Subject: Take-out robot for 50 to 220 t presses

Hello,

We supply auxiliary equipment to builders of injection presses, who sell it mounted on their own machines. Their customers still take sprues and small mouldings out by hand. We need a top-entry take-out robot that reaches into the open mould from above, takes the sprue or part and sets it down beside the press.

It must carry 3 kg, including any tool the moulder adds, with an 800 mm vertical stroke that can be set down to 300 mm. It should pick 200 to 500 mm from the fixed platen's face and move at least 180 mm toward and away from the mould during a pick. It sets parts down as far as 1,050 mm from the press's centreline, at spots the setter chooses freely along that line, and turns them a quarter turn first. It may keep the mould open for 3 s at most, and a full cycle may take 10 s.

It stands on the fixed platen only, on four M16 threads, 140 mm apart along the press and 360 mm across, centred on the press, with the middle of the pattern 112 mm behind the platen's face. Please stay under 200 kg and within 1,600 mm above the platen's top, because many halls have low cranes. The press gives single-phase 230 V, with 600 W for the robot, and air at 0.5 MPa. Signals and stops follow EUROMAP 67. The mould must not be able to close on the arm, and a raised arm must stay up if air or power fails. The halls are warm, oily and dusty, and run three shifts.

We expect 300 a year for at least five years and can pay about €6,000 each. How you make it, and where, is up to you.

Regards

**Design reasoning**

**What hangs over the open mould**

I estimate 8 kg for the arm and wrist. With 3 kg of payload, the lift moves 11 kg, or 108 N. The slide adds 9 kg, so the movement toward the mould carries 20 kg. With its beam, valve box and drive, about 56 kg travels sideways. The worst case for the frame is that mass at the set-down end, far from the only support.

**One motor, and air for the rest**

Only the sideways axis needs freely chosen positions. A rodless air cylinder would be cheaper there, but it gives two end positions. This axis therefore gets a 400 W servo. Kick (toward and away from the mould), lift, flip and grip only run between two ends, so air does them. A second 400 W servo for the lift would put 800 W of motors on a 600 W supply and need its own amplifier and holding brake.

**A single-stage arm under the crane**

A telescopic arm would stand lower, but needs a second guide and a belt. A single 40 x 40 mm aluminium extrusion, 1,110 mm long, tops out at 1,451 mm above the platen. That fits under 1,600 mm, so the cheaper arm wins.

**A steel beam on one foot**

The traverse beam is a 203 x 89 x 6.35 mm steel tube, 2,260 mm long. It weighs about 62 kg (3,500 mm² x 2,260 mm x 7.85 g/cm³), which the 200 kg limit allows. With the carriage 1,150 mm out from the pedestal, it dips 0.28 mm (550 N x 1,150³ / (3 x 210,000 x 4.78 million)). The same tube in aluminium would dip three times as much.

The pedestal is sand-cast iron with 12 mm walls. The overturning moment is about 1,120 N m (550 N x 1.30 m + 834 N x 0.49 m). Over 360 mm that puts 3.1 kN on two M16 screws, a light load against the 90 kN or so that one of class 8.8 is proofed for.

Sawn tube is not flat enough for ball rails. Steel pads and a rack ledge are welded on, then milled with their shoulders in one holding. Two size 20 rails, 156 mm apart, carry four blocks. With the kick at its farthest setting and fully out, the tilting moment is about 190 N m. It puts 0.61 kN on a block and the weight adds 0.14 kN, far below the block's dynamic rating of about 18 kN.

**Rack at the side, cables on top**

A toothed belt needs pulleys at both ends and retensioning. A module 2 rack needs neither and leaves the beam's top free for the cable chain. The motor drives a 40-tooth pinion through a 15:1 reducer, giving 838 mm/s and 448 N (1.27 N m x 15 x 0.94 / 0.04 m). Reaching full speed in 0.2 s takes 235 N. Slots in the carriage plate shift the drive 1 mm either way to set backlash.

**Reaching different moulds**

The kick beam is a 67 x 120 mm aluminium extrusion. Its two T-slots hold the cylinder's anchor and both end stops, so the whole 200 mm stroke can be moved up to 200 mm outward. Five years of production carries the die, and the slots cost no machining. A 25 mm cylinder pulls 206 N and pushes 245 N on 20 kg. A sand-cast aluminium bracket holds the beam on the carriage.

**Lifting, stopping and staying up**

A 32 mm cylinder lifts with 346 N against 108 N. A 25 mm one would give 206 N and less than half the net force, which costs time in the mould. Pushing down, its 12 mm rod sees 402 N and would buckle near 3.0 kN at 836 mm free length. At 1.6 m/s the absorber that ends the descent takes 39 J (14 kinetic, 20 from the cylinder, 5 from weight), within its 60 J.

If air fails, a sprung pin enters a slotted steel strip on the raised arm. Its 26 to 32 N spring beats the air on 151 mm² between 0.21 and 0.17 MPa. The loaded arm sinks only below 0.16 MPa (108 N / 691 mm²). The slot reaches 9 mm upward to catch an arm that has begun to sink.

**A slim wrist**

A rotary actuator at the hinge would widen the wrist just above the jaws. A compact 32 mm cylinder hangs in line under the arm instead, and turns a fork through a link. The link leans 5.5 degrees, so the lever is 21.7 mm hanging and 26.3 mm turned. With the part held out level, 10.6 N m (402 N x 26.3 mm) faces 2.3 N m of payload at the jaws (30 N x 75.5 mm), which at rest leaves room for parts whose centre lies farther out. Fork, link and stem are milled aluminium. The hinge and crank pins are C45 steel and run in self-lubricating bronze bushes.

A guided 16 mm cylinder closes two toothed steel jaws with 86 N. The fork also has a drilled face with a vacuum port for the moulder's suction plate.

**Processes for 300 a year**

Sheet covers, trays and brackets are laser-cut and mostly folded, which needs no tools of their own. The valve box's end caps are vacuum-formed. The two beam-end caps are injection-moulded, because they need solid bosses or tongues inside. Rails, cylinders, valves, absorbers and electrical units are bought.

**Cables, hoses and the press's permission**

Cables and the air main lie on the beam and reach the valve box through a 36-link chain. A second chain serves the slide, and a corrugated hose loops to the arm. Stops are wired in two channels past the processor. The press may close only through a relay pulled in directly by "arm up" or "beside the press". The second signal holds from 734 mm off the centreline outward.

**Building and servicing it**

The beam goes onto two dowels and is screwed down through holes that are then plugged. Rails, blocks and rack follow, then the carriage with its drive built on the bench. Next come bracket, kick beam, slide, arm and wrist, then the valve box, chains and cabinet. The valve box's shell lifts off over the cables, so the valves can be reached with the cables in place.

**Check against the brief**

Four changes called for below, and the circuits of both boards, aren't in the model yet, and all of them hold up its release.

- Payload 3 kg: met by lift, to be tested on flip, missed by the jaws at full speed. The jaws hold about 52 N by friction (2 x 0.3 x 86 N) against 30 N at rest, but stopping a descent from 1.6 m/s in 49 mm takes about 108 N. The jaws need a larger cylinder, well over 180 N (108 N / 0.6); its bore is to be worked out and widens the wrist. Until then, heavy parts belong on a suction plate. The same stop loads the level flip with 8.2 N m (108 N x 75.5 mm) against its 10.6 N m, before the heavier gripper's own weight; grip and flip are to be tested.
- Stroke: met, 800 mm, settable to 250 mm.
- Pick distance: met, 150 to 350 mm from the platen's face, up to 550 mm when reset. Movement is 200 mm.
- Set-down: met, 1,174 mm from the centreline, at any spot programmed from a hand pendant, a separate unit that plugs into the cabinet.
- Quarter turn: met, 90 degrees.
- Mould time: to be tested. Rated speeds give 2.15 s before acceleration and valve delays.
- Full cycle: to be tested; about 6.1 s on the same basis.
- Height: met, 1,451 mm before the pedestal grows.
- Mass: estimated at 175 kg, or 187 kg if the pedestal grows by the full 149 mm (11,600 mm² of wall x 149 mm x 7.2 g/cm³ = 12 kg); to be weighed.
- Platen threads, 230 V, 0.5 MPa: met. The foot has four 17.5 mm holes, 140 x 360 mm apart, the amplifier's 200 V class takes 230 V, and all air forces here are reckoned at 0.5 MPa.
- Power: to be measured. Motor and 24 V supply are rated at 500 W together, before losses. At the torque limit and full speed the rack alone would take 863 W (1,030 N x 0.838 m/s), so the amplifier must also cap its power; that setting is to be worked out.
- EUROMAP 67 and mould interlock: missed so far. The press plug has the 50 pins that EUROMAP 67 takes; a 32-pin one would fall 18 short. The circuits of both boards are still to be designed, then tested on a press.
- Raised arm stays up: not shown yet. The pin is home at 0.17 MPa and the arm holds to 0.16 MPa, but seal friction could delay the pin past its slot's 9 mm; that is to be worked out, then tested with slowly falling air. Missed for a lowered arm, which has only its closed valve and can creep down onto hands in the mould. The lift cylinder needs a spring-applied rod lock that grips at every safety stop and when air or power fails. With the arm up, only 36 mm of rod, 5 mm of it in a nut, lies between the cylinder's nose and the arm's joint, so the lock's place, the length it adds and the valve that frees it are to be worked out; its hold from full speed is to be tested.
- Heat, oil, dust: missed so far. The guide blocks are sealed, and a clear plate on four thumb screws covers the valve box's window, which would otherwise leave 193 cm² open. But the cabinet has vent slots, and there are gaps round the beam and the chain's cables, so dust and oil mist can enter. The slots must be closed and the gaps sealed, with the exhaust of valves and ejector led out of the box; how the cabinet then sheds its heat is to be worked out, then tested.
- Three shifts: not shown. At 10 s each they make 8,640 cycles a day (86,400 s / 10 s); the life of absorbers, seals, hoses and welds, and the absorbers' hourly energy, are to be worked out.
- €6,000: not costed; parts and labour at 300 a year are to be priced before release. One servo, the single-stage arm, stock tube and folded sheet serve it.

Other points remain open. The arm's foot is 140 mm wide and follows the wrist into the mould on deep picks. With the full 200 mm of movement it sweeps 340 mm, so the buyer must be asked how far the moulds open. The lowered arm bends about 1.7 mm under 30 N sideways at the jaws. The hanging jaws clear the platen's top by only 28 mm and a held part hangs below them, so the press's guards would have to stay lower still, where people can reach over them. A taller pedestal must carry the jaws over full-height guards; how much taller is to be worked out within the 149 mm left under the height limit, at a cost in weight and depth. That lifts the jaws to 177 mm at most (28 + 149), so whether a hanging part then clears the guards is still to be checked. The traverse has no holding brake. The reducer's 44 N m allows 1,100 N at the rack, less than the motor's 1,343 N peak, so the amplifier's torque limit is set to 2.3 times the rated torque, which gives 1,030 N.

design.py (build123d, millimetres) builds the pieces and their assembly, and ends with product, the parts list, where each made piece names the folder of its shop programs. Its other words: bodies: what moves as one, the first standing still; joins: how the copies of a body hold; joints: a tree, each at 0 in the pose drawn; after: joints that move first; stops: copies that meet at the end of a range; loops: pins that close a linkage; couples: gears, screws, belts and cables; cables: drawn only; order: each copy with the way it comes from, and how far; show: about six seconds of the product at work; stands: false if it is held, hung or bolted down; mounted: what a wall, door or bench holds; edge: stands at a table's edge; yearly: how many are made in a year; spec: the ratings, loads, sizes and flows of such a product; drives: what moves each axis; tools: tool points with their payload; unit: two parts of one bought reducer or screw. Part 1 of 4:

FILE: design.py
"""Top-entry take-out robot for injection presses: servo traverse, and kick, lift, flip and grip by air."""
import functools
import math
from collections import namedtuple

from build123d import *


# x runs along the kick beam, y along the traverse beam, z up from the press platen.
EAST, WEST, BACK, FRONT, UP, DOWN = (1, 0, 0), (-1, 0, 0), (0, 1, 0), (0, -1, 0), (0, 0, 1), (0, 0, -1)
CUT = Mode.SUBTRACT

# Stock sheet and plate
skin, tub_sheet, chassis, strip, hose_sheet, end_sheet, end_plate = 1.52, 1.9, 2.66, 3.04, 4.76, 6.35, 7.94

# Threads: pitch, clearance hole, counterbore
pitch_of = {3: 0.5, 4: 0.7, 5: 0.8, 6: 1, 8: 1.25, 10: 1.5}
clearance_of = {3: 3.4, 4: 4.5, 4.2: 4.8, 5: 5.5, 6: 6.6, 8: 9, 10: 11}
counterbore_of = {3: 6.5, 4: 8, 5: 10, 6: 11, 8: 15, 10: 18}
clinch_hole_of = {4: 5.4, 5: 6.4}

# Strokes
traverse_range, kick_range, lift_stroke, flip_angle, grip_stroke, latch_stroke = (-330, 1120), (-100, 100), 800, 90, 15, 10
kick_setting = 200  # so far the kick's cylinder and both its stops slide outward in their T-slots to suit a mould

# T-slots 8 and their nuts
slot_mouth, slot_lip, slot_w, slot_depth = 8, 3, 14, 9.5
slot_nut_t, slot_nut_step = 6, 2.5

# Ball guides: rail width and height, rail screw and the grip under its head, block width, length and height, block holes across and along
Guide = namedtuple("Guide", "rail_w rail_h screw grip block_w block_l height across along")
size_20, size_15 = Guide(20, 17.5, 5, 9, 44, 77.5, 30, 32, 36), Guide(15, 15, 4, 9.7, 34, 61.4, 28, 26, 26)
rail_pitch = 60

# Traverse beam and pedestal
beam_w, beam_h, beam_wall, beam_r, beam_top, beam_y0, beam_y1 = 203.2, 88.9, 6.35, 8, 280, -495, 1765
beam_side, beam_bottom = beam_w / 2, beam_top - beam_h
rail_x, rail_y0, rail_len, rail_end = 78, -365, 1940, 10
pad_bar, pad_seat, pad_shoulder, pad_rim = (28.575, 7.938), 4, 3, 4  # welded under each rail and then milled
rail_z = beam_top + pad_seat
pedestal_y, pedestal_w, pedestal_l, pedestal_wall, pedestal_roof = 1126, 204, 304, 12, 20
foot_l, foot_h, platen_holes, platen_hole_d = 404, 25, (140, 360), 17.5  # for four M16 in the platen
cast_stock, cast_draft = 3, 1.5
pedestal_screw_x, pedestal_screw_pitch, access_d = 45, 100, 18
pedestal_dowels, dowel_out = [(0, pedestal_y + k * 110) for k in (-1, 1)], 6
stop_w, stop_l, stop_h, stop_seat, stop_screw_pitch = 30, 52, 36, 22.5, 26
bumper_t, bumper_l, buffer_plate_w, buffer_plate_drop = 13, 20, 50, 11
bumper_h = stop_h - bumper_t / 2
stop_at = [(-74, rail_y0 - stop_l / 2 - 3, 0), (rail_x, rail_y0 + rail_len + stop_l / 2 + 3, 180)]
spare_stop_holes = [(x, y) for x in (56, 76) for y in (-421, -401)]
spare_holes = [(73, -449), (-55, -339), (-59, 1650)]
end_cap_l, end_cap_wall, end_cap_r, end_cap_boss, end_cap_boss_x, mould_draft = 100, 3, 14, 14, 60, 1
cap_bracket_y, cap_bracket_h, cap_bracket_play = beam_y0 - end_cap_l + end_cap_wall + end_cap_boss, 66, 0.05
end_cap_screw_y, end_cap_screw_z = -478, (210, 261)
tray_x0, tray_x1, tray_y0, tray_y1, tray_eye = -145, -30, -578, -435, (-82, -536)
flag_w, flag_l, flag_screw_pitch, switch_x = 18, 60, 40, 46
flag_at = [(-switch_x, -115), (-switch_x, 1405)]  # both overtravels
zone_flag_y0, zone_flag_y1 = -85, 360  # under its switch all the while that the arm is beside the press; its far end is home
air_riser, air_slot_at, air_slot_size = (-8, 1422), (24, 1318), (14, 58, 7)
saddle_y, saddle_half, saddle_h, saddle_l = (380, 1257), 22, 11, 14

# Rack and pinion on the beam's west face
module, pinion_teeth, rack_teeth, backlash, reducer_ratio = 2, 40, 278, 0.12, 15  # the rack reaches from bumper to bumper
rack_w, rack_h, rack_z, ledge_bar, ledge_shoulder, ledge_rim = 25.4, 19.05, 245.5, (22.225, 19.05), 4, 4.4
tooth_pitch, pinion_r = math.pi * module, module * pinion_teeth / 2
rack_back = -beam_side - ledge_rim
rack_line = rack_back - rack_w + module
pinion_x, pinion_y, pinion_z, pinion_face, pinion_hub_d, pinion_h = rack_line - pinion_r, 165, rack_z + 0.5, 18, 36, 31
rack_y0, rack_len = pinion_y - 67 * tooth_pitch, rack_teeth * tooth_pitch
rack_screw_x, rack_screw_pitch = rack_back - 9, 180
shaft_d, key_w, key_l, key_out, key_drop, set_screw_z, end_washer_t = 14, 5, 20, 9, 30, pinion_z + 23, 3

# Carriage
block_y = (80, 230)
carriage_z, carriage_t, carriage_half, carriage_y0, carriage_y1 = rail_z + size_20.height, 19, 110, 40, 270
carriage_top = carriage_z + carriage_t
mount_w, mount_l, mount_h, mount_floor, mount_screws, mesh_setting = 90, 100, 40, 8, (70, 80), 1
mount_z = carriage_z - mount_h
reducer_z, reducer_d, reducer_l, adapter_l, reducer_spigot, reducer_circle = mount_z + mount_floor, 60, 67, 30, 40, 52
motor_z, motor_side, motor_l, motor_spigot, motor_circle, motor_flange = reducer_z + reducer_l + adapter_l, 60, 125, 50, 70, 8
guard_z0, guard_z1, guard_gap = 228, 300, 2.5
switch_z, switch_d, switch_l, home_switch_y, limit_switch_y = 286, 12, 62, 0, 250
tongue_z, tongue_t, tongue_y0, tongue_x0, tongue_x1, tongue_back = 304, 12, -58, 35, 86, 18

# Kick beam
kick_y0, kick_y1, kick_z0, kick_z1, kick_x0, kick_x1 = 125, 192, 350, 470, -110, 924
kick_z, kick_wall, kick_top_wall, kick_back_wall, kick_pad, kick_slot_wall = (kick_z0 + kick_z1) / 2, 6, 8, 9, 12, 13
kick_rail_z, kick_rail_x0, kick_rail_len, kick_rail_end, kick_block_x = (372, 448), 110, 760, 20, (255, 535)
kick_seat_w, kick_seat_depth = 16, 2  # each rail lies against its seat's lower edge
kick_rail_y = kick_y1 - kick_seat_depth
root_half, root_y0, root_wall, root_cheek = 100, 50, 20, 22
root_dowels, dowel_press, dowel_slip = [(x, 160) for x in (-58, 58)], 7.98, 8.02
tip_cover_x0, tip_screw, tip_cap_l, tip_cap_crown, tip_cap_proud, tip_cap_wall = 880, (912, 403), 11, 11, 3, 3
tip_cover_lip = 25
kick_guard_x0, kick_guard_drop, kick_guard_h = 567, 10, 30
guard_tab_l, guard_tab_z, guard_slot_x, guard_slot_z, guard_slot_w = 56, 319, (596, 612), 330, 5.5
plug_at, plug_d = [(469, 449), (516, 449)], 9
kick_stop_y, kick_stop_l, kick_stop_w, kick_stop_h, kick_stop_t, kick_stop_foot, kick_stop_seat, kick_stop_pitch = 178, 68, 20, 63, 14, 10, 6, 22
slot_cover_x0, slot_cover_x1 = 650, 900  # the setter cuts it to suit the outer stop
kick_cyl_y, kick_cyl_x, kick_cyl_l, kick_cyl_d, kick_bore = 254, 86, 270, 31, 25
anchor_t, anchor_r, anchor_x0, anchor_half, anchor_slot_z, anchor_screw_x = 6.35, 8, 2, 29, 391, (14, 48)  # it passes between the rails
nose_d, nose_l, nose_nut, joint_l, joint_d, rod_thread = 26, 20, 8, 48, 24, 22  # round-body cylinders: nose M26 x 1.5, rod M10 x 1.25

# Valve box
box_x0, box_x1, box_y0, box_y1, box_z0, box_z1, box_front_r, box_back_r = -85, 315, -100, 122, 428, 705, 20, 12.5
box_mid, floor_z, floor_rim = (box_x0 + box_x1) / 2, 430, 488
floor_top = floor_z + chassis
cap_l, cap_wall, cap_r, cap_draft, cap_seam = 42, 2.6, 7, 3, 0.3
cap_outline = [(box_y0, 422, 20), (-64, 384, 30), (48, 384, 14), (48, 448, 8), (box_y1, 448, 12), (box_y1, box_z1, box_back_r + skin), (box_y0, box_z1, box_front_r + skin)]
cap_screws, cap_side_screw = [(-7, 632), (85, 470), (-10, 464), (-34, 424)], (19, 446)
cap_face = box_x1 - box_mid + cap_l
end_wall = cap_face - cap_wall - end_sheet
window, window_r, notch = (52, 175, 512, 672), 20, (-36, 31, 514)
shell_screws, shell_back_screws = [(79, 472), (112, 446), (304, 472)], [(32, 479), (175, 479)]
tie_y, tie_w, tie_spacer, tie_screw_x = -10, 32, 15, (48, 251)
tie_z = box_z1 - skin - tie_spacer
chart, chart_t, thumb_screw_at = (34, 286, 500, 680), 2, [(x, z) for x in (44, 276) for z in (510, 670)]
tab = (-108, -22, 535, 580)
valve_plate_y, ejector_screws, filter_z = -70, [(28, 634), (28, 560)], 503
manifold_at, manifold_l, manifold_w, manifold_h, valve_pitch, valves = (215, 0), 130, 56, 20, 16, 6
terminals_at = (-68, 0)
box_outlet, motor_outlet, outlet_size, switch_port = (235, 510), (-30, 520), (70, 28, 12), (switch_x, home_switch_y + 16)
small_port_d, large_port_d = 12, 15  # for rubber grommets

# Cable chains: width, link pitch, links of the upper run, pins in the bend, links of the lower run, pitch of an end's two screws
Chain = namedtuple("Chain", "name width pitch upper bend lower screw_pitch")
long_chain, short_chain = Chain("Traverse chain", 56, 32, 6, 10, 21, 24), Chain("Kick chain", 40, 25, 11, 8, 3, 16)
chain_h, chain_wall, chain_pin_d, chain_lobe_r, link_stops = 26, 4, 6, 8, (-3, 30)
chain_tongue, chain_screw, chain_seat = 52, 38, chain_h / 2 + 1  # from an end's pin to its tongue's tip, screws and seat
long_rise, short_rise = (chain.pitch / math.tan(math.pi / 2 / chain.bend) for chain in (long_chain, short_chain))
long_moving_y, short_moving_x, short_y, short_z = -212, 355, 147, kick_z1 + skin
long_fixed_y = long_moving_y + (long_chain.lower - long_chain.upper) * long_chain.pitch
short_fixed_x = short_moving_x + (short_chain.upper - short_chain.lower) * short_chain.pitch
long_top, short_upper = beam_top + 2 * chain_seat + long_rise, short_z + short_rise
chain_anchor_x0, chain_anchor_l = 490, 78

# Kick slide
slide_y0, slide_t, slide_x0, slide_x1, slide_top, tower_x0, tower_x1, tower_top = kick_rail_y + size_15.height, 16, 222, 622, 520, 345, 407, 554
slide_y1, slide_window = slide_y0 + slide_t, (456, 505, 380, 455)
striker_x, striker_t, striker_z0, striker_z1 = 443, 16, 480, 538
Absorber = namedtuple("Absorber", "d body cap cap_d collar collar_d")
small_absorber, large_absorber, stroke_left = Absorber(14, 100, 22, 18, 15, 20), Absorber(20, 155, 8, 16, 25, 28), 1
kick_absorber_y, kick_absorber_z = 181, (495, 523)
kick_absorber_tip = (535, 370)
lug_x, lug_t, lug_half = 266, 16, 18
lift_x, lift_y, lift_z, lift_tube_top, lift_head_l, lift_d, lift_bore = 316, 270, 440, 1284, 26, 40, 32
lift_mount_t, lift_mount_leg, lift_mount_half, lift_mount_z0 = 12, 14, 23, 386
buffer_x0, buffer_x1, buffer_y1, buffer_z0, buffer_z1 = 404, 444, 338, 423, 453
lift_absorber_x, lift_absorber_y, down_stop_z = 424, (262, 292), 550
latch_y, latch_z, latch_pin_d, latch_nose, latch_bore, latch_side = 320, 438, 8, 14, 16, 26
latch_spring = (26, 32)
hose_at, hose_shelf, hose_d = (20, 210), 625, 30
hose_plate = [(285, 478, 4), (285, 516, 4), (228, 516, 20), (108, 636, 20), (58, 640, 6), (58, 707, 4), (-28, 686, 6), (-90, 648, 4), (-90, hose_shelf + 12, 4), (50, hose_shelf + 12, 3), (50, 604, 10), (190, 478, 20)]
carrier_x0, carrier_z0 = 296, 476

# Arm
arm_x, arm_side, arm_z0, arm_z1 = 376, 40, 330, 1440
arm_y0 = slide_y1 + size_15.height
arm_y, arm_east, arm_back, port_pitches = arm_y0 + arm_side / 2, arm_x + arm_side / 2, arm_y0 + arm_side, (14, 28)
arm_rail_z0, arm_rail_len, arm_rail_end, arm_block_z = 335, 1100, 10, (385, 520)
strip_y0, strip_y1, strip_z0, strip_z1, strip_screw_y, strip_screw_z = 290, 330, 415, 1055, 296, (536, 777, 1018)
ramp_angle, ramp_l, ramp_slit, latch_catch = 20, 30, 4, (-2, 9)  # the pin's lead-in, and its slot's reach below and above it
depth_stop_z, depth_stop_h, depth_stop_out, depth_stop_seat, depth_screw_pitch = down_stop_z + lift_stroke, 86, 42, 17, 21  # it slides down past the strip to a descent of 250
foot_t, head_t = 16, 6
shelf_z, shelf_x0, shelf_x1, shelf_leg, arm_hose_at = 1158, 345, 389, 58, (367, 378)
clip_z, clip_bore, clip_t, clip_reach = (390, 690, 990), 14, 1.2, 14  # they hold the wrist's lines behind the arm
lines_at = (arm_x - clip_reach, arm_back + clip_bore / 2 + clip_t)

# Wrist and gripper
flip_cyl_l, flip_side, flip_ties, flip_bore, flip_rod_d, flip_stroke, flange_t, flange_x = 83, 45, 34, 32, 16, 48, 12, 330
flip_port_z, flip_boss = (12, 72), 4.5
flip_cyl_z = arm_z0 - foot_t - flip_cyl_l
flange_z = flip_cyl_z - flange_t
hinge_x, hinge_z, hinge_d, stem_r, stem_t, stem_waist = arm_x - 29, 112, 12, 11, 20, 6
bush_wall, bush_l, bush_press, pin_press, pin_play = 1, 8, 0.04, 0.02, 0.04
crank, link_l, link_r, pin_d = flip_stroke / 2, 52, 9, 8
crank_x, crank_z = hinge_x + crank, hinge_z + crank
link_lean = math.degrees(math.asin((arm_x - crank_x) / link_l))
eye_z, eye_w, eye_l = crank_z + link_l * math.cos(math.radians(link_lean)), 12, 31
link_gap, link_throat = eye_w + 0.5, 14
fork_gap, fork_w, fork_r, web_z, tail_z, tail_t = stem_t + 2 * bush_wall + 0.1, 40, 13, hinge_z - 20, 50, 12
heel, heel_t, stop_head = 16, 9, 4  # for the stop bolts
tool_x = hinge_x + 37  # the face for the user's suction plate: four M5, two dowel holes and a vacuum port
tool_z, tool_holes, tool_dowel_d, vacuum_y = 67, (28, 24), 4.02, 12
tail_x = tool_x - tail_t
grip_w, grip_z0, grip_z1, grip_half, grip_plate = 20, 50, 82, 27.5, 8
grip_x, grip_screw_y, grip_screw_z, jaw_screw_z = tail_x - grip_w / 2, (arm_y - 13, arm_y + 4), 68, (55, 77)
grip_port_z = (6, 27)
jaw_t, jaw_z0, jaw_toe, jaw_w = 6, 28, 17, 19
sprue_seat, jaw_teeth = 0.75, 10  # a shallow vee, with teeth of 90 degrees across the sprue

# Control cabinet and press interlock box
cab_x0, cab_x1, cab_y0, cab_y1, cab_z0, cab_z1, cab_r, cab_back_r = -230, 130, 1665, 1890, beam_bottom, 452, 35, 15
cab_knee_y, cab_knee_z, cab_floor = 1830, 290, beam_top + chassis
cab_notch, cab_cable_notch = (beam_side + 2, 325), (-50, 35, 372)
cab_edge_x = (cab_x0 + end_plate / 2, cab_x1 - end_plate / 2)
bulkhead_y, bulkhead_z, cable_port = cab_y0 + 4, 385, (-4, 304, 44, 16)
Unit = namedtuple("Unit", "x y w l h")  # electrical units on the tray
units = {"Servo amplifier": Unit(85, 1795, 45, 130, 150), "Power supply": Unit(-15, 1822, 40, 90, 120), "Contactor": Unit(-75, 1825, 45, 60, 75),
         "Noise filter": Unit(-135, 1825, 50, 76, 40), "Breaker": Unit(-192, 1825, 36, 76, 75), "Stop relay": Unit(19, 1822, 22.5, 90, 110), "Run relay": Unit(42, 1822, 22.5, 90, 110)}
unit_ear, ear_t, earth_washer_t, lug_sheet = 12, 3, 0.6, 1
board_t, standoff_l = 1.6, 12
controller_plugs = {"supply": (60, 36), "contactor": (40, 36), "run": (22, 36), "relays": (-45, 36), "valves": (73, 12), "switches": (42, -38), "amplifier": (-26, -38), "pendant": (-57, -38)}
relay_plugs = {"controller": (-22, 37), "press": (-12, -37)}
controller_at, controller_size, relay_at, relay_size, board_inset = (-135, 1724), (160, 90), (40, 1550), (110, 90), 5
earth_at = [(x, 1688) for x in (20, 32, 58, 70)]  # a screw each for the mains, the motor, the cover and the bottom
cover_earth_at, bottom_earth_at, tray_ports = (-100, 1715), (-74, 1800), [(-104, 1778), (-44, 1778)]
mains_at, main_switch_at, stop_button_at, pendant_at = (1858, 395), (1812, 411), (1760, 411), (1705, 385)
panel_hole, panel_notch, panel_t, panel_seat = 22.3, (3.2, 24.1), 4, 36  # for 22 mm operators to IEC 60947-5-1
lock_x0, lock_x1, lock_y0, lock_y1, lock_z0, hood_z0, tub_side_top = -40, 120, 1440, 1662, 22, 128, 150
press_plug_at, lock_glands = (1515, 80), [(1622, 62), (1622, 106)]
plug_flange, plug_holes = 5, (110, 56)
regulator_at, regulator_z, regulator_port = (50, 1378), 130, 48
holder_y, holder_w, holder_z0, holder_z1, holder_out = 1622, 70, 200, 270, 16

# ---------------------------------------------------------------- screws: kind, size, body, the way that they come from, seats
# All but those of covers and settings go in with medium thread locker, and so does the pinion's set screw.
Fixing = namedtuple("Fixing", "kind d length body way seats")
CAP, BUTTON, SUNK, TAPPING = "Cap screw", "Button screw", "Sunk screw", "Tapping screw"


def rail_holes(length, end):
    return [end + k * rail_pitch for k in range(int((length - 2 * end) / rail_pitch) + 1)]


def corners(u, v, across, along):
    return [(u + i * across / 2, v + k * along / 2) for i in (-1, 1) for k in (-1, 1)]


def on_circle(u, v, d):
    return corners(u, v, d / math.sqrt(2), d / math.sqrt(2))


def board_holes(at, size):
    """One in each corner, and on a long board one more in the middle of each long side."""
    return [(at[0] + i * (size[0] / 2 - board_inset), at[1] + k * (size[1] / 2 - board_inset)) for i in ((-1, 0, 1) if size[0] > 120 else (-1, 1)) for k in (-1, 1)]


def unit_holes(unit):
    return [(unit.x, unit.y + k * (unit.l + unit_ear) / 2) for k in (-1, 1)]


def sides(name, kind, d, length, body, way, middle, half, spots):
    """The same screws from two opposite sides; spots are given on the two other axes."""
    seats = lambda at: [(at, u, v) if way[0] else (u, at, v) for u, v in spots]
    other = tuple(-v for v in way)
    return {f"{name} 1": Fixing(kind, d, length, body, way, seats(middle + sum(way) * half)), f"{name} 2": Fixing(kind, d, length, body, other, seats(middle - sum(way) * half))}


cab_mid, cab_half = (cab_x0 + cab_x1) / 2, (cab_x1 - cab_x0) / 2 - end_plate
kick_stop_at = [(kick_absorber_tip[0] + kick_range[1], 0), (kick_absorber_tip[1] + kick_range[0], 180)]
kick_stop_screws = [x - (1 if turn == 0 else -1) * k * kick_stop_pitch for x, turn in kick_stop_at for k in (1, 2)]
buffer_plate_at = [(stop_at[0][0], carriage_y0, FRONT), (stop_at[1][0], carriage_y1, BACK)]
kick_guard_screws = [(x, 160) for x in (kick_guard_x0 + guard_tab_l + 30, tip_cover_x0 - 30)]
fixings = {
    "pedestal": Fixing(CAP, 10, 25, "frame", UP, [(i * pedestal_screw_x, pedestal_y + k * pedestal_screw_pitch, beam_bottom + beam_wall) for i in (-1, 1) for k in (-1, 0, 1)]),
    "traverse rails": Fixing(CAP, 5, 20, "frame", UP, [(i * rail_x, rail_y0 + y, rail_z + size_20.grip) for i in (-1, 1) for y in rail_holes(rail_len, rail_end)]),
    "rack": Fixing(CAP, 6, 30, "frame", UP, [(rack_screw_x, rack_y0 + 63 + k * rack_screw_pitch, rack_z + rack_h) for k in range(10)]),
    "stops": Fixing(CAP, 6, 30, "frame", UP, [(x, y + k * stop_screw_pitch / 2, beam_top + stop_seat) for x, y, _ in stop_at for k in (-1, 1)]),
    "flags": Fixing(BUTTON, 4, 10, "frame", UP, [(x, y + k * flag_screw_pitch / 2, beam_top + strip) for x, y in flag_at for k in (-1, 1)]),
    "zone flag": Fixing(BUTTON, 4, 10, "frame", UP, [(switch_x, y, beam_top + strip) for y in (zone_flag_y0 + 10, (zone_flag_y0 + zone_flag_y1) / 2, zone_flag_y1 - 10)]),
    **sides("end cap", BUTTON, 4, 12, "frame", EAST, 0, beam_side, [(end_cap_screw_y, z) for z in end_cap_screw_z]),
    "cap bracket": Fixing(TAPPING, 4.2, 13, "frame", BACK, [(i * end_cap_boss_x, cap_bracket_y + chassis, beam_top - beam_h / 2) for i in (-1, 1)]),
    "chain tray": Fixing(BUTTON, 5, 10, "frame", UP, [(x, -452, beam_top + chassis) for x in (-45, -75)]),
    "long chain foot": Fixing(BUTTON, 5, 10, "frame", UP, [(k * long_chain.screw_pitch / 2, long_fixed_y + chain_screw, beam_top + chain_wall) for k in (-1, 1)]),
    "cable saddles": Fixing(BUTTON, 4, 10, "frame", UP, [(x, y, beam_top + skin) for y in saddle_y for x in (-32, 32)]),
    "regulator bracket": Fixing(BUTTON, 5, 10, "frame", DOWN, [(regulator_at[0] - 50, regulator_at[1] + k * 14, beam_bottom - chassis) for k in (-1, 1)]),
    "regulator": Fixing(BUTTON, 4, 10, "frame", WEST, [(regulator_at[0] - 20 - chassis, regulator_at[1] + k * 14, regulator_z) for k in (-1, 1)]),
    "pendant holder": Fixing(BUTTON, 5, 8, "frame", EAST, [(beam_side + skin, holder_y, z) for z in (holder_z0 + 16, holder_z1 - 16)]),
    "cabinet tray": Fixing(CAP, 6, 10, "frame", UP, [(x, y, cab_floor) for x, y in corners(0, 1720, 90, 56)]),
    **{f"cabinet end {n}": Fixing(BUTTON, 5, 10, "frame", way, [(cab_mid - way[0] * (cab_half - chassis), y, 303) for y in (1705, 1778, 1850)]) for n, way in ((1, WEST), (2, EAST))},
    "cabinet top": Fixing(BUTTON, 4, 10, "frame", UP, [(x, 1800, cab_z1) for x in cab_edge_x]),
    "cabinet front": Fixing(BUTTON, 4, 10, "frame", FRONT, [(x, cab_y0, 215) for x in cab_edge_x]),
    "cabinet back": Fixing(BUTTON, 4, 10, "frame", BACK, [(x, cab_y1, z) for x in cab_edge_x for z in (312, 410)]),
    "cabinet bottom": Fixing(BUTTON, 4, 10, "frame", DOWN, [(x, y, cab_z0 - skin) for x in cab_edge_x for y in (1690, 1805)]),
    "units": Fixing(BUTTON, 4, 8, "frame", UP, [(x, y, cab_floor + ear_t) for unit in units.values() for x, y in unit_holes(unit)]),
    "earth": Fixing(CAP, 5, 10, "frame", UP, [(*at, cab_floor + lug_sheet + earth_washer_t) for at in earth_at]),
    "cover earth": Fixing(BUTTON, 5, 10, "frame", UP, [(*cover_earth_at, cab_z1)]),
    "bottom earth": Fixing(BUTTON, 5, 10, "frame", DOWN, [(*bottom_earth_at, cab_z0 - skin)]),
    "controller": Fixing(BUTTON, 3, 6, "frame", UP, [(x, y, beam_top + standoff_l + board_t) for x, y in board_holes(controller_at, controller_size)]),
    "relay board": Fixing(BUTTON, 3, 6, "frame", UP, [(x, y, lock_z0 + standoff_l + board_t) for x, y in board_holes(relay_at, relay_size)]),
    "hood": Fixing(BUTTON, 5, 8, "frame", DOWN, [(x, y, beam_bottom - skin) for x, y in corners(35, 1550, 90, 160)]),
    **sides("tub", BUTTON, 4, 6, "frame", EAST, (lock_x0 + lock_x1) / 2, (lock_x1 - lock_x0) / 2, [(y, 139) for y in (lock_y0 + 25, lock_y1 - 25)]),
    "press plug": Fixing(BUTTON, 4, 10, "frame", WEST, [(lock_x0 + skin - plug_flange, y, z) for y, z in corners(*press_plug_at, *plug_holes)]),
    "traverse blocks": Fixing(CAP, 5, 18, "carriage", UP, [(u, v, carriage_top - 6) for x in (-rail_x, rail_x) for y in block_y for u, v in corners(x, y, size_20.across, size_20.along)]),
    "motor mount": Fixing(CAP, 6, 30, "carriage", UP, [(x, y, carriage_top) for x, y in corners(pinion_x, pinion_y, *mount_screws)]),
    "reducer": Fixing(CAP, 5, 16, "carriage", DOWN, [(x, y, mount_z) for x, y in on_circle(pinion_x, pinion_y, reducer_circle)]),
    "motor": Fixing(CAP, 5, 16, "carriage", UP, [(x, y, motor_z + motor_flange) for x, y in on_circle(pinion_x, pinion_y, motor_circle)]),
    "pinion": Fixing(CAP, 5, 16, "pinion", DOWN, [(pinion_x, pinion_y, pinion_z - end_washer_t)]),
    **{f"buffer plate {n + 1}": Fixing(CAP, 5, 16, "carriage", way, [(x + k * 15, y + way[1] * end_sheet, carriage_z + carriage_t / 2) for k in (-1, 1)]) for n, (x, y, way) in enumerate(buffer_plate_at)},
    **sides("pinion guard", BUTTON, 4, 10, "carriage", BACK, pinion_y, mount_l / 2 + skin, [(x, 288) for x in (pinion_x - 20, pinion_x + 12)]),
    "switch bracket": Fixing(CAP, 5, 30, "carriage", FRONT, [(x, carriage_y0 - tongue_back, carriage_z + carriage_t / 2) for x in (47, 76)]),
    "root front": Fixing(CAP, 8, 30, "carriage", UP, [(x, 74, kick_z0 - 2) for x in (-36, 0, 36)]),
    "root back": Fixing(CAP, 8, 25, "carriage", UP, [(x, 160, kick_z0 - 9) for x in (-82, 0, 82)]),
    "kick beam": Fixing(CAP, 8, 30, "carriage", FRONT, [(x, kick_y0 - root_wall + 3, z) for x in (-56, -19, 19, 56) for z in (375, 405)]),
    "kick rails": Fixing(CAP, 4, 16, "carriage", BACK, [(kick_rail_x0 + x, kick_rail_y + size_15.grip, z) for z in kick_rail_z for x in rail_holes(kick_rail_len, kick_rail_end)]),
    "root cover": Fixing(BUTTON, 4, 10, "carriage", WEST, [(kick_x0 - skin, kick_y0 + kick_pad / 2, z) for z in (372, 408)]),
    **{f"tip {n}": Fixing(BUTTON, 4, 20, "carriage", way, [(tip_screw[0], y, tip_screw[1])]) for n, way, y in ((1, FRONT, kick_y0 - skin), (2, BACK, kick_y1))},
    "kick guard": Fixing(BUTTON, 5, 20, "carriage", DOWN, [(x, y, kick_z0 - kick_guard_drop - skin) for x, y in kick_guard_screws]),
    "kick stops": Fixing(CAP, 6, 14, "carriage", UP, [(x, kick_stop_y, kick_z1 + kick_stop_seat) for x in kick_stop_screws]),
    "anchor": Fixing(CAP, 6, 14, "carriage", BACK, [(x, kick_y1 + anchor_t, anchor_slot_z) for x in anchor_screw_x]),
    "short chain foot": Fixing(BUTTON, 5, 14, "carriage", UP, [(short_fixed_x - chain_screw, short_y + k * short_chain.screw_pitch / 2, short_z + chain_wall) for k in (-1, 1)]),
    "box floor": Fixing(CAP, 6, 16, "carriage", UP, [(x, y, floor_top) for x in (-89, 89) for y in (root_y0 + 14, 103)]),
    **{f"box end {n}": Fixing(BUTTON, 4, 8, "carriage", way, [(box_mid - way[0] * (end_wall - chassis), y, z) for y in (-55, 22) for z in (448, 476)]) for n, way in ((1, WEST), (2, EAST))},
    **{f"tie strap {n}": Fixing(BUTTON, 4, 8, "carriage", way, [(box_mid - way[0] * (end_wall - chassis), tie_y + k * 8, tie_z - 20) for k in (-1, 1)]) for n, way in ((1, WEST), (2, EAST))},
    **sides("cap", BUTTON, 4, 10, "carriage", EAST, box_mid, cap_face, cap_screws),
    "cap sides": Fixing(BUTTON, 4, 10, "carriage", FRONT, [(x, box_y0 + 0.6, cap_side_screw[1]) for x in (box_x1 + cap_side_screw[0], box_x0 - cap_side_screw[0])]),
    "shell front": Fixing(BUTTON, 4, 8, "carriage", FRONT, [(x, box_y0, z) for x, z in shell_screws]),
    "shell back": Fixing(BUTTON, 4, 8, "carriage", BACK, [(x, box_y1, z) for x, z in shell_back_screws]),
    "shell top": Fixing(BUTTON, 4, 8, "carriage", UP, [(x, tie_y, box_z1) for x in tie_screw_x]),
    "chain bracket": Fixing(CAP, 5, 8, "carriage", UP, [(-48, y, floor_top + strip) for y in (-80, -56)]),
    "long chain head": Fixing(BUTTON, 5, 10, "carriage", DOWN, [(k * long_chain.screw_pitch / 2, long_moving_y + chain_screw, long_top - chain_wall) for k in (-1, 1)]),
    "valve plate": Fixing(CAP, 5, 8, "carriage", UP, [(x, valve_plate_y + 22, floor_top + chassis) for x in (50, 84)]),
    "ejector": Fixing(BUTTON, 4, 10, "carriage", FRONT, [(x, valve_plate_y, z) for x, z in ejector_screws]),
    "filter": Fixing(BUTTON, 4, 8, "carriage", FRONT, [(x, valve_plate_y - ear_t, filter_z + 18) for x in (62, 86)]),
    "manifold": Fixing(CAP, 4, 25, "carriage", UP, [(x, y, floor_top + manifold_h) for x, y in corners(*manifold_at, manifold_l - 12, manifold_w - 14)]),
    "terminals": Fixing(BUTTON, 4, 8, "carriage", UP, [(terminals_at[0], terminals_at[1] + k * 36, floor_top + ear_t) for k in (-1, 1)]),
    "kick blocks": Fixing(CAP, 4, 16, "slide", BACK, [(u, slide_y0 + 11.5, v) for x in kick_block_x for z in kick_rail_z for u, v in corners(x, z, size_15.along, size_15.across)]),
    "arm blocks": Fixing(CAP, 4, 16, "slide", FRONT, [(u, slide_y1 - 11.5, v) for z in arm_block_z for u, v in corners(arm_x, z, size_15.across, size_15.along)]),
    "striker": Fixing(CAP, 6, 30, "slide", BACK, [(striker_x + striker_t / 2, slide_y1, z) for z in (489, 510)]),
    "rod lug": Fixing(CAP, 6, 45, "slide", BACK, [(lug_x + lug_t / 2, kick_cyl_y + 14, kick_z + k * 12) for k in (-1, 1)]),
    "lift mount": Fixing(CAP, 6, 25, "slide", BACK, [(x, slide_y1 + lift_mount_leg, z) for x, z in corners(lift_x, 403, 30, 18)]),
    "absorber block": Fixing(CAP, 6, 20, "slide", FRONT, [(x, slide_y0 + 6, z) for x, z in corners(lift_absorber_x, latch_z, 26, 16)]),
    "hose bracket": Fixing(CAP, 5, 14, "slide", BACK, [(x, slide_y1 + hose_sheet, z) for x, z in corners(254, 497, 40, 20)]),
    "chain carrier": Fixing(CAP, 5, 14, "slide", FRONT, [(x, slide_y0 - chassis, z) for x, z in corners(320, 497, 28, 22)]),
    "short chain head": Fixing(BUTTON, 5, 10, "slide", UP, [(short_moving_x - chain_screw, short_y + k * short_chain.screw_pitch / 2, short_upper + chain_wall) for k in (-1, 1)]),
    "arm rail": Fixing(CAP, 4, 16, "arm", FRONT, [(arm_x, arm_y0 - size_15.grip, arm_rail_z0 + z) for z in rail_holes(arm_rail_len, arm_rail_end)]),
    "latch strip": Fixing(BUTTON, 5, 10, "arm", EAST, [(arm_east + strip, strip_screw_y, z) for z in strip_screw_z]),
    "depth stop": Fixing(CAP, 6, 25, "arm", EAST, [(arm_east + depth_stop_seat, arm_y, depth_stop_z + (depth_stop_h + k * depth_screw_pitch) / 2) for k in (-3, -1, 1, 3)]),
    "hose shelf": Fixing(BUTTON, 5, 12, "arm", BACK, [(arm_x, arm_back + strip, shelf_z - drop) for drop in (24, 48)]),
    "line clips": Fixing(BUTTON, 5, 10, "arm", BACK, [(arm_x, arm_back + 2 * clip_t, z) for z in clip_z]),
    "arm head": Fixing(CAP, 5, 18, "arm", UP, [(x, y, arm_z1 + head_t) for x, y in corners(arm_x, arm_y, *port_pitches)]),
    "arm foot": Fixing(CAP, 5, 30, "arm", DOWN, [(x, y, arm_z0 - foot_t + 5.5) for x, y in corners(arm_x, arm_y, *port_pitches)]),
    "wrist ties": Fixing(CAP, 5, 110, "arm", DOWN, [(x, y, flange_z) for x, y in corners(arm_x, arm_y, flip_ties, flip_ties)]),
    "stem": Fixing(SUNK, 5, 25, "arm", UP, [(x, arm_y, flip_cyl_z) for x in (hinge_x - 11, hinge_x + 3)]),
    "gripper": Fixing(CAP, 4, 30, "wrist", WEST, [(tail_x - grip_w, y, grip_screw_z) for y in grip_screw_y]),
    "fixed jaw": Fixing(CAP, 3, 10, "wrist", FRONT, [(grip_x, arm_y - grip_half - jaw_t, z) for z in jaw_screw_z]),
    "moving jaw": Fixing(CAP, 3, 10, "jaw", BACK, [(grip_x, arm_y + grip_half + jaw_t, z) for z in jaw_screw_z]),
}

# Screws that end in thin sheet go into self-clinching nuts: the sheet, and how far its back lies from the screw's seat
cap_tab_y = box_y0 + 4.2
clinched = {
    **dict.fromkeys(("end cap 1", "end cap 2"), ("Cap bracket", beam_wall + cap_bracket_play + chassis)),
    "units": ("Cabinet tray", ear_t + chassis),
    **dict.fromkeys(("tub 1", "tub 2"), ("Interlock tub", skin + tub_sheet)),
    "press plug": ("Interlock tub", plug_flange + tub_sheet),
    "cap sides": ("Box floor", cap_tab_y + chassis - fixings["cap sides"].seats[0][1]),
    **dict.fromkeys(("shell front", "shell back"), ("Box floor", skin + chassis)),
    "chain bracket": ("Box floor", strip + chassis),
    "valve plate": ("Box floor", 2 * chassis),
    "manifold": ("Box floor", manifold_h + chassis),
    "terminals": ("Box floor", ear_t + chassis),
    "filter": ("Valve plate", ear_t + chassis),
    "long chain head": ("Chain bracket", chain_wall + strip),
    "short chain head": ("Chain carrier", chain_wall + chassis),
}
Nut = namedtuple("Nut", "d sheet body way point")
clinch_nuts = [*[Nut(4, "Box shell", "carriage", BACK, (x, box_y0 + skin, z)) for x, z in thumb_screw_at],
               *[Nut(f.d, sheet, f.body, tuple(-v for v in f.way), tuple(Vector(seat) - Vector(f.way) * depth)) for name, (sheet, depth) in clinched.items() for f in [fixings[name]] for seat in f.seats]]


def size_name(fixing):
    return f"{fixing.kind} {'' if fixing.kind == TAPPING else 'M'}{fixing.d}x{fixing.length}"


def aimed(point, way, x_dir=None):
    """The place whose z points along way."""
    return Plane(origin=point, z_dir=way, x_dir=x_dir or (BACK if way[0] else EAST)).location


def screw_places(size):
    return [aimed(seat, f.way) for f in fixings.values() if size_name(f) == size for seat in f.seats]


def screws(name):
    """The names of one fixing's screws."""
    size, earlier = size_name(fixings[name]), list(fixings)[: list(fixings).index(name)]
    first = sum(len(fixings[other].seats) for other in earlier if size_name(fixings[other]) == size)
    return [f"{size}-{first + k + 1}" for k in range(len(fixings[name].seats))]


# ---------------------------------------------------------------- where each piece's origin lies
def bent(chain, pin, rolled=0):
    """The angle at a pin, counted from the moving end, when so many links have rolled from the lower run to the upper."""
    return 180 / chain.bend if 0 <= pin - chain.upper - rolled < chain.bend else 0


def chain_pins(chain, place):
    """The place of each pin, with x along the link that follows it."""
    pins = [place]
    for pin in range(1, chain.upper + chain.bend + chain.lower):
        pins.append(pins[-1] * Pos(chain.pitch, 0, 0) * Rot(0, bent(chain, pin), 0))
    return pins


pins_of = {long_chain: chain_pins(long_chain, aimed((0, long_moving_y, long_top - chain_seat), UP, FRONT)), short_chain: chain_pins(short_chain, Pos(short_moving_x, short_y, short_upper + chain_seat))}
half_turn = Rot(0, 0, 180)
earth_studs = [aimed((*cover_earth_at, cab_z1 - skin), DOWN, WEST), Pos(*bottom_earth_at, cab_z0)]
kick_absorbers = [aimed((x, kick_absorber_y, z), way) for x, z, way in zip(kick_absorber_tip, kick_absorber_z, (WEST, EAST))]
lift_absorbers = [Pos(lift_absorber_x, lift_absorber_y[0], arm_z0), aimed((lift_absorber_x, lift_absorber_y[1], down_stop_z), DOWN)]
bush_faces = lambda x, z: [aimed((x, arm_y + k * stem_t / 2, z), (0, -k, 0)) for k in (-1, 1)]
lift_rod_z = arm_z0 + joint_l
places = {
    "Pedestal": [Pos(0, pedestal_y, 0)],
    "Traverse beam": [Pos(0, beam_y0, beam_top)],
    "Rail pad": [Pos(i * rail_x, rail_y0 + rail_len / 2, beam_top) * Rot(0, 0, 90 - 90 * i) for i in (-1, 1)],
    "Access plug": [Pos(x, y, beam_top) for x, y, _ in fixings["pedestal"].seats],
    "Traverse rail": [aimed((i * rail_x, rail_y0, rail_z), UP, BACK) for i in (-1, 1)],
    "Traverse block": [aimed((i * rail_x, y, rail_z), UP, BACK) for i in (-1, 1) for y in block_y],
    "Rack ledge": [Pos(-beam_side, rack_y0, rack_z)],
    "Rack": [Pos(rack_line, rack_y0, rack_z)],
    "Traverse stop": [Pos(x, y, beam_top) * Rot(0, 0, turn) for x, y, turn in stop_at],
    "Bumper": [Pos(x, y, beam_top) * Rot(0, 0, turn) * aimed((0, stop_l / 2, bumper_h), BACK) for x, y, turn in stop_at],
    "Flag": [Pos(x, y, beam_top) for x, y in flag_at],
    "Zone flag": [Pos(switch_x, zone_flag_y0, beam_top)],
    "Beam cap": [Pos(0, beam_y0, beam_top - beam_h / 2)],
    "Cap bracket": [Pos(0, cap_bracket_y, beam_top - beam_h / 2)],
    "Chain tray": [Pos(*tray_eye, beam_top)],
    "Cable saddle": [Pos(0, y, beam_top) for y in saddle_y],
    **{f"{chain.name} {part}": some for chain, pins in pins_of.items() for part, some in (("head", pins[:1]), ("link", pins[:-1]), ("foot", pins[-1:]))},
    "Regulator bracket": [Pos(*regulator_at, beam_bottom)],
    "Filter regulator": [Pos(*regulator_at, regulator_z)],
    "Pendant holder": [Pos(beam_side, holder_y, holder_z0)],
    "Cabinet tray": [Pos(cab_mid, cab_y0, beam_top)],
    "Cabinet end": [Pos(cab_x1 - end_plate, cab_y0, cab_z0)],
    "Cabinet service end": [Pos(cab_x0, cab_y0, cab_z0)],
    "Cabinet cover": [Pos(cab_mid, cab_y0, cab_z1)],
    "Cabinet bottom": [Pos(cab_mid, cab_y0, cab_z0)],
    **{name: [Pos(unit.x, unit.y, cab_floor)] for name, unit in units.items()},
    "Earth lug": [*[Pos(*at, cab_floor) for at in earth_at], *[stud * Pos(0, 0, earth_washer_t) for stud in earth_studs]],
    "Toothed washer": [*[Pos(*at, cab_floor + lug_sheet) for at in earth_at], *earth_studs],
    "Earth nut": [stud * Pos(0, 0, earth_washer_t + lug_sheet) for stud in earth_studs],
    "Slot grommet": [Pos(*air_slot_at, beam_top)],
    "Small grommet": [*[Pos(*at, cab_floor) for at in tray_ports], *[aimed((*at, cab_z0 - skin), DOWN) for at in tray_ports], Pos(*switch_port, floor_top)],
    "Large grommet": [aimed((*air_riser, beam_bottom), DOWN)],
    "Port grommet": [aimed((cable_port[0], bulkhead_y, cable_port[1]), FRONT)],
    "Outlet grommet": [aimed((x, box_y1 - skin - chassis, z), FRONT) for x, z in (box_outlet, motor_outlet)],
    "Controller board": [Pos(*controller_at, beam_top + standoff_l)],
    "Relay board": [Pos(*relay_at, lock_z0 + standoff_l)],
    "Standoff": [Pos(x, y, z) for at, size, z in ((controller_at, controller_size, beam_top), (relay_at, relay_size, lock_z0)) for x, y in board_holes(at, size)],
    "Cable gland": [aimed((cab_x0, *mains_at), WEST), *[aimed((lock_x0 + skin, *at), WEST) for at in lock_glands]],
    "Gland nut": [aimed((lock_x0 + skin + tub_sheet, *at), EAST) for at in lock_glands],
    "Stop button": [aimed((cab_x0, *stop_button_at), WEST)],
    "Button nut": [aimed((cab_x0 + panel_t, *stop_button_at), EAST)],
    "Main switch": [aimed((cab_x0, *main_switch_at), WEST)],
    "Main switch handle": [aimed((cab_x0, *main_switch_at), WEST)],
    "Pendant socket": [aimed((cab_x0, *pendant_at), WEST)],
    "Interlock hood": [Pos(lock_x0, lock_y0, beam_bottom)],
    "Interlock tub": [Pos(lock_x0, lock_y0, lock_z0)],
    "Press plug": [aimed((lock_x0 + skin, *press_plug_at), WEST)],
    "Carriage plate": [Pos(0, carriage_y0, carriage_z)],
    "Motor mount": [Pos(pinion_x, pinion_y, mount_z)],
    "Reducer": [Pos(pinion_x, pinion_y, reducer_z)],
    "Reducer output": [Pos(pinion_x, pinion_y, reducer_z)],
    "Reducer input": [Pos(pinion_x, pinion_y, reducer_z)],
    "Servo motor": [Pos(pinion_x, pinion_y, motor_z)],
    "Servo rotor": [Pos(pinion_x, pinion_y, motor_z)],
    "Pinion": [Pos(pinion_x, pinion_y, pinion_z)],
    "Key": [Pos(pinion_x, pinion_y, reducer_z - key_drop)],
    "End washer": [Pos(pinion_x, pinion_y, pinion_z - end_washer_t)],
    "Buffer plate": [aimed((x, y, carriage_z), UP, (way[1], 0, 0)) for x, y, way in buffer_plate_at],
    "Set screw": [aimed((pinion_x + key_out + 8, pinion_y, set_screw_z), EAST)],
    "Pinion guard": [Pos(pinion_x, pinion_y, guard_z0)],
    "Switch bracket": [Pos(switch_x, home_switch_y, tongue_z)],
    "Proximity switch": [Pos(switch_x, home_switch_y, switch_z), *[Pos(i * switch_x, limit_switch_y, switch_z) for i in (-1, 1)]],
    "Switch nut": [Pos(switch_x, home_switch_y, tongue_z + tongue_t), *[Pos(i * switch_x, limit_switch_y, carriage_top) for i in (-1, 1)]],
    "Root bracket": [Pos(0, kick_y0, carriage_top)],
    "Dowel": [*[Pos(x, y, carriage_top - 10) for x, y in root_dowels], *[Pos(x, y, beam_bottom + dowel_out - 20) for x, y in pedestal_dowels]],
    "Kick beam": [Pos(kick_x0, kick_y0, kick_z0)],
    "Root cover": [Pos(kick_x0, kick_y0, kick_z0)],
    "Kick rail": [aimed((kick_rail_x0, kick_rail_y, z), BACK) for z in kick_rail_z],
    "Kick block": [aimed((x, kick_rail_y, z), BACK) for z in kick_rail_z for x in kick_block_x],
    "Tip cover": [Pos(tip_cover_x0, kick_y0, kick_z1)],
    "Tip cap": [Pos(kick_x1, (kick_y0 + kick_y1) / 2, kick_z)],
    "Kick guard": [Pos(kick_guard_x0, kick_y0, kick_z0)],
    "Guard spacer": [Pos(x, y, kick_z0 - kick_guard_drop) for x, y in kick_guard_screws],
    "Hole plug": [aimed((x, kick_y0, z), FRONT) for x, z in plug_at],
    "Kick stop": [Pos(x, kick_stop_y, kick_z1) * Rot(0, 0, turn) for x, turn in kick_stop_at],
    "Slot cover": [Pos(slot_cover_x0, kick_stop_y, kick_z1)],
    "Cylinder anchor": [Pos(kick_cyl_x, kick_y1, kick_z)],
    "Kick cylinder": [aimed((kick_cyl_x, kick_cyl_y, kick_z), WEST, UP)],
    "Kick rod": [aimed((kick_cyl_x, kick_cyl_y, kick_z), WEST, UP)],
    "Nose nut": [aimed((kick_cyl_x + anchor_t, kick_cyl_y, kick_z), EAST, UP), aimed((lift_x, lift_y, lift_z - lift_mount_t), DOWN)],
    "Floating joint": [aimed((lug_x, kick_cyl_y, kick_z), WEST, UP), Pos(lift_x, lift_y, arm_z0)],
    "Rod nut": [aimed((lug_x - joint_l, kick_cyl_y, kick_z), WEST, UP), Pos(lift_x, lift_y, lift_rod_z), aimed((lift_x, lift_y, arm_z0 - foot_t), DOWN)],
    "Speed controller": [aimed((kick_cyl_x - 14, kick_cyl_y, kick_z + 17), UP, FRONT), aimed((kick_cyl_x - kick_cyl_l + 14, kick_cyl_y, kick_z + 17), UP, FRONT), aimed((lift_x, lift_y + 21, lift_z + 14), BACK, UP),
                         *[aimed((arm_x, arm_y + flip_side / 2 + flip_boss, flip_cyl_z + z), BACK, way) for z, way in zip(flip_port_z, (WEST, UP))]],
    "Chain anchor": [Pos(chain_anchor_x0, short_y, kick_z1)],
    "Box floor": [Pos(box_mid, 0, floor_z)],
    "Box end plate": [Pos(box_mid + end_wall, 0, floor_z), Pos(box_mid - end_wall - end_sheet, 0, floor_z)],
    "Tie strap": [Pos(box_mid, tie_y, tie_z)],
    "Tie spacer": [Pos(x, tie_y, tie_z) for x in tie_screw_x],
    "Box shell": [Pos(box_mid, box_y0, box_z1)],
    "Box cap front": [Pos(box_x1, 0, floor_z)],
    "Box cap rear": [Pos(box_x0, 0, floor_z)],
    "Chart cover": [Pos(chart[0], box_y0, chart[2])],
    "Thumb screw": [aimed((x, box_y0 - chart_t, z), FRONT) for x, z in thumb_screw_at],
    **{f"Clinch nut M{d}": [aimed(nut.point, nut.way) for nut in clinch_nuts if nut.d == d] for d in clinch_hole_of},
    "Shell tab": [Pos(tab[1], box_y0, tab[2])],
    "Chain bracket": [Pos(0, long_moving_y, long_top)],
    "Valve plate": [Pos(ejector_screws[0][0], valve_plate_y, floor_top)],
    "Vacuum ejector": [Pos(ejector_screws[0][0], valve_plate_y + chassis, ejector_screws[1][1])],
    "Vacuum filter": [Pos(74, valve_plate_y, filter_z)],
    "Valve manifold": [Pos(*manifold_at, floor_top)],
    "Terminal block": [Pos(*terminals_at, floor_top)],
    "Slide plate": [Pos(arm_x, slide_y0, kick_z)],
    "Striker plate": [Pos(striker_x, slide_y0, striker_z0)],
    **dict.fromkeys(("Kick absorber", "Kick absorber cap", "Kick collar"), kick_absorbers),
    "Kick absorber nut": [aimed((striker_x + striker_t, kick_absorber_y, kick_absorber_z[0]), EAST, UP), aimed((striker_x, kick_absorber_y, kick_absorber_z[1]), WEST, UP)],
    "Rod lug": [Pos(lug_x, slide_y1, kick_z)],
    "Lift mount": [Pos(lift_x, lift_y, lift_z)],
    "Lift cylinder": [aimed((lift_x, lift_y, lift_z), UP, BACK)],
    "Lift cylinder head": [aimed((lift_x, lift_y, lift_tube_top), UP, BACK)],
    "Lift rod": [aimed((lift_x, lift_y, lift_z), UP, BACK)],
    "Exhaust valve": [aimed((lift_x, lift_y + 21, lift_tube_top + 13), BACK, DOWN)],
    "Absorber block": [Pos(lift_absorber_x, slide_y1, buffer_z0)],
    **dict.fromkeys(("Lift absorber", "Lift collar"), lift_absorbers),
    "Lift absorber nut": [aimed((lift_absorber_x, lift_absorber_y[0], buffer_z0), DOWN, BACK), aimed((lift_absorber_x, lift_absorber_y[1], buffer_z1), UP, BACK)],
    "Latch cylinder": [aimed((buffer_x1, latch_y, latch_z), EAST)],
    "Latch pin": [aimed((buffer_x1, latch_y, latch_z), EAST)],
    "Hose bracket": [Pos(*hose_at, hose_shelf)],
    "Hose fitting": [Pos(*hose_at, hose_shelf + hose_sheet), Pos(*arm_hose_at, shelf_z)],
    "Hose nut": [aimed((*hose_at, hose_shelf), DOWN), aimed((*arm_hose_at, shelf_z - strip), DOWN)],
    "Chain carrier": [Pos(carrier_x0, slide_y0, short_upper)],
    "Arm block": [aimed((arm_x, arm_y0, z), FRONT, UP) for z in arm_block_z],
    "Arm rail": [aimed((arm_x, arm_y0, arm_rail_z0), FRONT, UP)],
    "Arm": [Pos(arm_x, arm_y, arm_z0)],
    "Slot nut M6": [aimed(Vector(seat) - Vector(f.way) * (under + slot_lip), tuple(-v for v in f.way), across)
                    for name, under, across in (("depth stop", depth_stop_seat, BACK), ("kick stops", kick_stop_seat, BACK), ("anchor", anchor_t, UP)) for f in [fixings[name]] for seat in f.seats],
    "Hose shelf": [Pos(arm_x, arm_back, shelf_z)],
    "Line clip": [Pos(arm_x, arm_back, z) for z in clip_z],
    "Latch strip": [Pos(arm_east, arm_y, strip_z0)],
    "Depth stop": [Pos(arm_east, arm_y, depth_stop_z)],
    "Arm head": [Pos(arm_x, arm_y, arm_z1)],
    "Arm foot": [Pos(arm_x, arm_y, arm_z0 - foot_t)],
    "Flip cylinder": [Pos(arm_x, arm_y, flip_cyl_z)],
    "Flip rod": [Pos(arm_x, arm_y, flip_cyl_z)],
    "Rod eye": [Pos(arm_x, arm_y, eye_z)],
    "Eye nut": [aimed((arm_x, arm_y, eye_z + eye_l), DOWN)],
    "Wrist flange": [Pos(arm_x, arm_y, flange_z)],
    "Wrist stem": [Pos(hinge_x, arm_y, hinge_z)],
    "Bush": bush_faces(hinge_x, hinge_z),
    "Link bush": bush_faces(crank_x, crank_z),
    "Stop bolt": [aimed((crank_x - link_r - stop_head, arm_y, crank_z), EAST), Pos(hinge_x - heel, arm_y, hinge_z - stem_r - stop_head)],
    "Stop nut": [aimed((hinge_x + stem_waist, arm_y, crank_z), EAST), Pos(hinge_x - heel, arm_y, web_z)],
    "Flip fork": [Pos(hinge_x, arm_y, hinge_z)],
    "Flip link": [Pos(crank_x, arm_y, crank_z) * Rot(0, link_lean, 0)],
    "Hinge pin": [aimed((hinge_x, arm_y - fork_w / 2, hinge_z), BACK)],
    "Crank pin": [aimed((crank_x, arm_y - fork_w / 2, crank_z), BACK)],
    "Eye pin": [aimed((arm_x, arm_y - stem_t / 2, eye_z), BACK)],
    "Hinge clip": [aimed((hinge_x, arm_y + fork_w / 2 + 0.2, hinge_z), BACK, UP)],
    "Pin clip": [aimed((crank_x, arm_y + fork_w / 2 + 0.2, crank_z), BACK, WEST), aimed((arm_x, arm_y + stem_t / 2 + 0.2, eye_z), BACK, WEST)],
    "Grip cylinder": [Pos(grip_x, arm_y, grip_z0)],
    "Grip rod": [Pos(grip_x, arm_y, grip_z0)],
    "Jaw": [Pos(grip_x, arm_y, jaw_z0), Pos(grip_x, arm_y, jaw_z0) * half_turn],
    "Elbow": [*[aimed((tail_x - grip_w, grip_screw_y[1], grip_z0 + z), WEST, BACK) for z in grip_port_z],
              aimed((tool_x - tail_t / 2, arm_y + fork_w / 2, tool_z), BACK, UP), aimed((buffer_x1 + 12, latch_y, latch_z + latch_side / 2), UP, EAST)],
}


def copies(name, piece):
    return [place * piece for place in places[name]]


# ---------------------------------------------------------------- features
def own(name):
    """Lets a piece be drawn from the robot's common stations, around its own origin."""
    return Locations(places[name][0].inverse())

def block(x0, x1, y0, y1, z0, z1, mode=Mode.ADD):
    with Locations(((x0 + x1) / 2, (y0 + y1) / 2, (z0 + z1) / 2)):
        Box(abs(x1 - x0), abs(y1 - y0), abs(z1 - z0), mode=mode)


def rounds(d, points, way, length, mode=Mode.ADD):
    """Cylinders that start at the points and run along way."""
    with Locations(*[aimed(point, way) for point in points]):
        Cylinder(d / 2, length, align=(Align.CENTER, Align.CENTER, Align.MIN), mode=mode)


def outline(points):
    """A sketch of corners (u, v) or (u, v, radius)."""
    clockwise = sum(a[0] * b[1] - b[0] * a[1] for a, b in zip(points, [*points[1:], points[0]])) < 0
    with BuildSketch(mode=Mode.PRIVATE) as sketch:
        Polygon(*[p[:2] for p in (points[::-1] if clockwise else points)], align=None)
        for u, v, r in (p for p in points if len(p) == 3 and p[2]):
            fillet(sketch.vertices().sort_by_distance((u, v, 0))[0], r)
    return sketch.sketch


def rectangle(u0, u1, v0, v1, r=0):
    return [(u0, v0, r), (u1, v0, r), (u1, v1, r), (u0, v1, r)]


def rounded(width, height, r):
    """A rectangle about the origin, whose corners may close into half circles."""
    with BuildSketch(mode=Mode.PRIVATE) as sketch:
        if min(width, height) > 2 * r:
            RectangleRounded(width, height, r)
        elif width == height:
            Circle(r)
        else:
            SlotOverall(max(width, height), 2 * r, rotation=90 * (height > width))
    return sketch.sketch


def slot(a, b, width):
    with BuildSketch(mode=Mode.PRIVATE) as sketch:
        with Locations(((a[0] + b[0]) / 2, (a[1] + b[1]) / 2)):
            SlotCenterToCenter(math.dist(a, b), width, rotation=math.degrees(math.atan2(b[1] - a[1], b[0] - a[0])))
    return sketch.sketch


def prism(axis, section, start, end, mode=Mode.ADD, taper=0):
    """Extrudes a section along x (drawn in y, z), y (in x, z) or z (in x, y)."""
    plane = {"x": Plane.YZ.offset(start), "y": Plane.XZ.offset(-start), "z": Plane.XY.offset(start)}[axis]
    sketch = outline(section) if isinstance(section, list) else section
    way = Vector({"x": EAST, "y": BACK, "z": UP}[axis]) * math.copysign(1, end - start)
    add(extrude(plane * sketch, abs(end - start), dir=way, taper=taper, mode=Mode.PRIVATE), mode=mode)


def folded(path, thickness):
    """The section of a bent sheet that lies to the left of the path; a corner's third number is its inner radius."""
    ways = [(Vector(*b[:2]) - Vector(*a[:2])).normalized() for a, b in zip(path, path[1:])]
    near, far = [], []
    for point, before, after in zip(path, [ways[0], *ways], [*ways, ways[-1]]):
        shift = Vector(-before.Y - after.Y, before.X + after.X) * (thickness / (1 + before.dot(after)))
        turn, inner = before.cross(after).Z, point[2] if len(point) == 3 else thickness
        radii = (0, 0) if abs(turn) < 1e-9 else (inner + thickness, inner) if turn > 0 else (inner, inner + thickness)
        near.append((*point[:2], radii[0]))
        far.append((point[0] + shift.X, point[1] + shift.Y, radii[1]))
    return near + far[::-1]


def turned(profile, mode=Mode.ADD):
    """Revolves (radius, z) corners about z."""
    add(revolve(Plane.XZ * outline(profile), Axis.Z, mode=Mode.PRIVATE), mode=mode)


def hexagon(flats, z0, z1, mode=Mode.ADD):
    corner = flats / math.sqrt(3)
    prism("z", [(corner * math.cos(k * math.pi / 3), corner * math.sin(k * math.pi / 3)) for k in range(6)], z0, z1, mode)


def inward(fixing):
    return tuple(-v for v in fixing.way)


def clearance(*names, sunk=0):
    """Clearance holes for these fixings; sunk is how far a counterbore reaches above the seat."""
    for f in map(fixings.get, names):
        rounds(clearance_of[f.d], f.seats, inward(f), f.length, CUT)
        if sunk:
            rounds(counterbore_of[f.d], f.seats, f.way, sunk, CUT)


def countersunk(*names):
    clearance(*names)
    for f in map(fixings.get, names):
        with Locations(*[aimed(seat, f.way) for seat in f.seats]):
            Cone(0, 1.13 * f.d, 1.13 * f.d, align=(Align.CENTER, Align.CENTER, Align.MAX), mode=CUT)


def tapped(*names, past=3):
    """Threads that go through a wall."""
    for f in map(fixings.get, names):
        rounds(f.d, f.seats, inward(f), f.length + past, CUT)


def clinch_holes(sheet):
    for nut in (nut for nut in clinch_nuts if nut.sheet == sheet):
        rounds(clinch_hole_of[nut.d], [nut.point], tuple(-v for v in nut.way), strip, CUT)


def blind_thread(d, points, way, depth):
    rounds(d, points, way, depth, CUT)
    rounds(d - pitch_of[d], points, way, depth + 2.5 * pitch_of[d], CUT)


def tapped_blind(*names):
    for f in map(fixings.get, names):
        blind_thread(f.d, f.seats, inward(f), f.length + 2 * pitch_of[f.d])


def pin_bore(d, points, length):
    """Bores along y, led in from both sides."""
    rounds(d, points, BACK, length, CUT)
    lead_in(d, points, BACK)
    lead_in(d, [(x, y + length, z) for x, y, z in points], FRONT)


def lead_in(d, points, way, size=0.5):
    """Chamfers at the mouths of bores that run along way."""
    with Locations(*[aimed(point, way) for point in points]):
        Cone(d / 2 + size, d / 2 - size, 2 * size, align=(Align.CENTER, Align.CENTER, Align.MIN), mode=CUT)


# ---------------------------------------------------------------- frame
def pedestal_form():
    """The pedestal's outside as it leaves the sand, with stock on its foot, its top and the end that has the gate."""
    with BuildPart() as part:
        prism("z", rectangle(-pedestal_w / 2, pedestal_w / 2, -pedestal_l / 2, pedestal_l / 2, 16), -cast_stock, beam_bottom + cast_stock, taper=cast_draft)
        prism("z", rectangle(-pedestal_w / 2 - 6, pedestal_w / 2 + 6, -foot_l / 2, foot_l / 2 + cast_stock, 20), -cast_stock, foot_h, taper=cast_draft)
        foot = part.faces().filter_by(Plane.XY).filter_by_position(Axis.Z, foot_h - 1, foot_h + 1)[0]
        fillet(foot.inner_wires()[0].edges(), 4)
    return part.part


def pedestal_room():
    half_w, half_l = pedestal_w / 2 - pedestal_wall, pedestal_l / 2 - pedestal_wall
    with BuildPart() as part:
        prism("z", rectangle(-half_w, half_w, -half_l, half_l, 16), -cast_stock, beam_bottom - pedestal_roof, taper=cast_draft)
        fillet(part.edges().group_by(Axis.Z)[-1], 8)
    return part.part


def make_pedestal():
    form, room = pedestal_form(), pedestal_room()
    with BuildPart() as part:
        add(form)
        add(room, mode=CUT)
        block(-foot_l, foot_l, -foot_l, foot_l, -2 * cast_stock, 0, CUT)
        block(-foot_l, foot_l, -foot_l, foot_l, beam_bottom, beam_top, CUT)
        block(-foot_l, foot_l, foot_l / 2, foot_l, 0, foot_h, CUT)
        bolts = corners(0, 0, *platen_holes)
        rounds(platen_hole_d, [(x, y, 0) for x, y in bolts], UP, foot_h, CUT)
        rounds(28, [(x, y, foot_h - 2) for x, y in bolts], UP, 8, CUT)
        with own("Pedestal"):
            tapped("pedestal")
            rounds(dowel_press, [(x, y, beam_bottom) for x, y in pedestal_dowels], DOWN, pedestal_roof, CUT)
            lead_in(dowel_press, [(x, y, beam_bottom) for x, y in pedestal_dowels], DOWN)
    return part.part
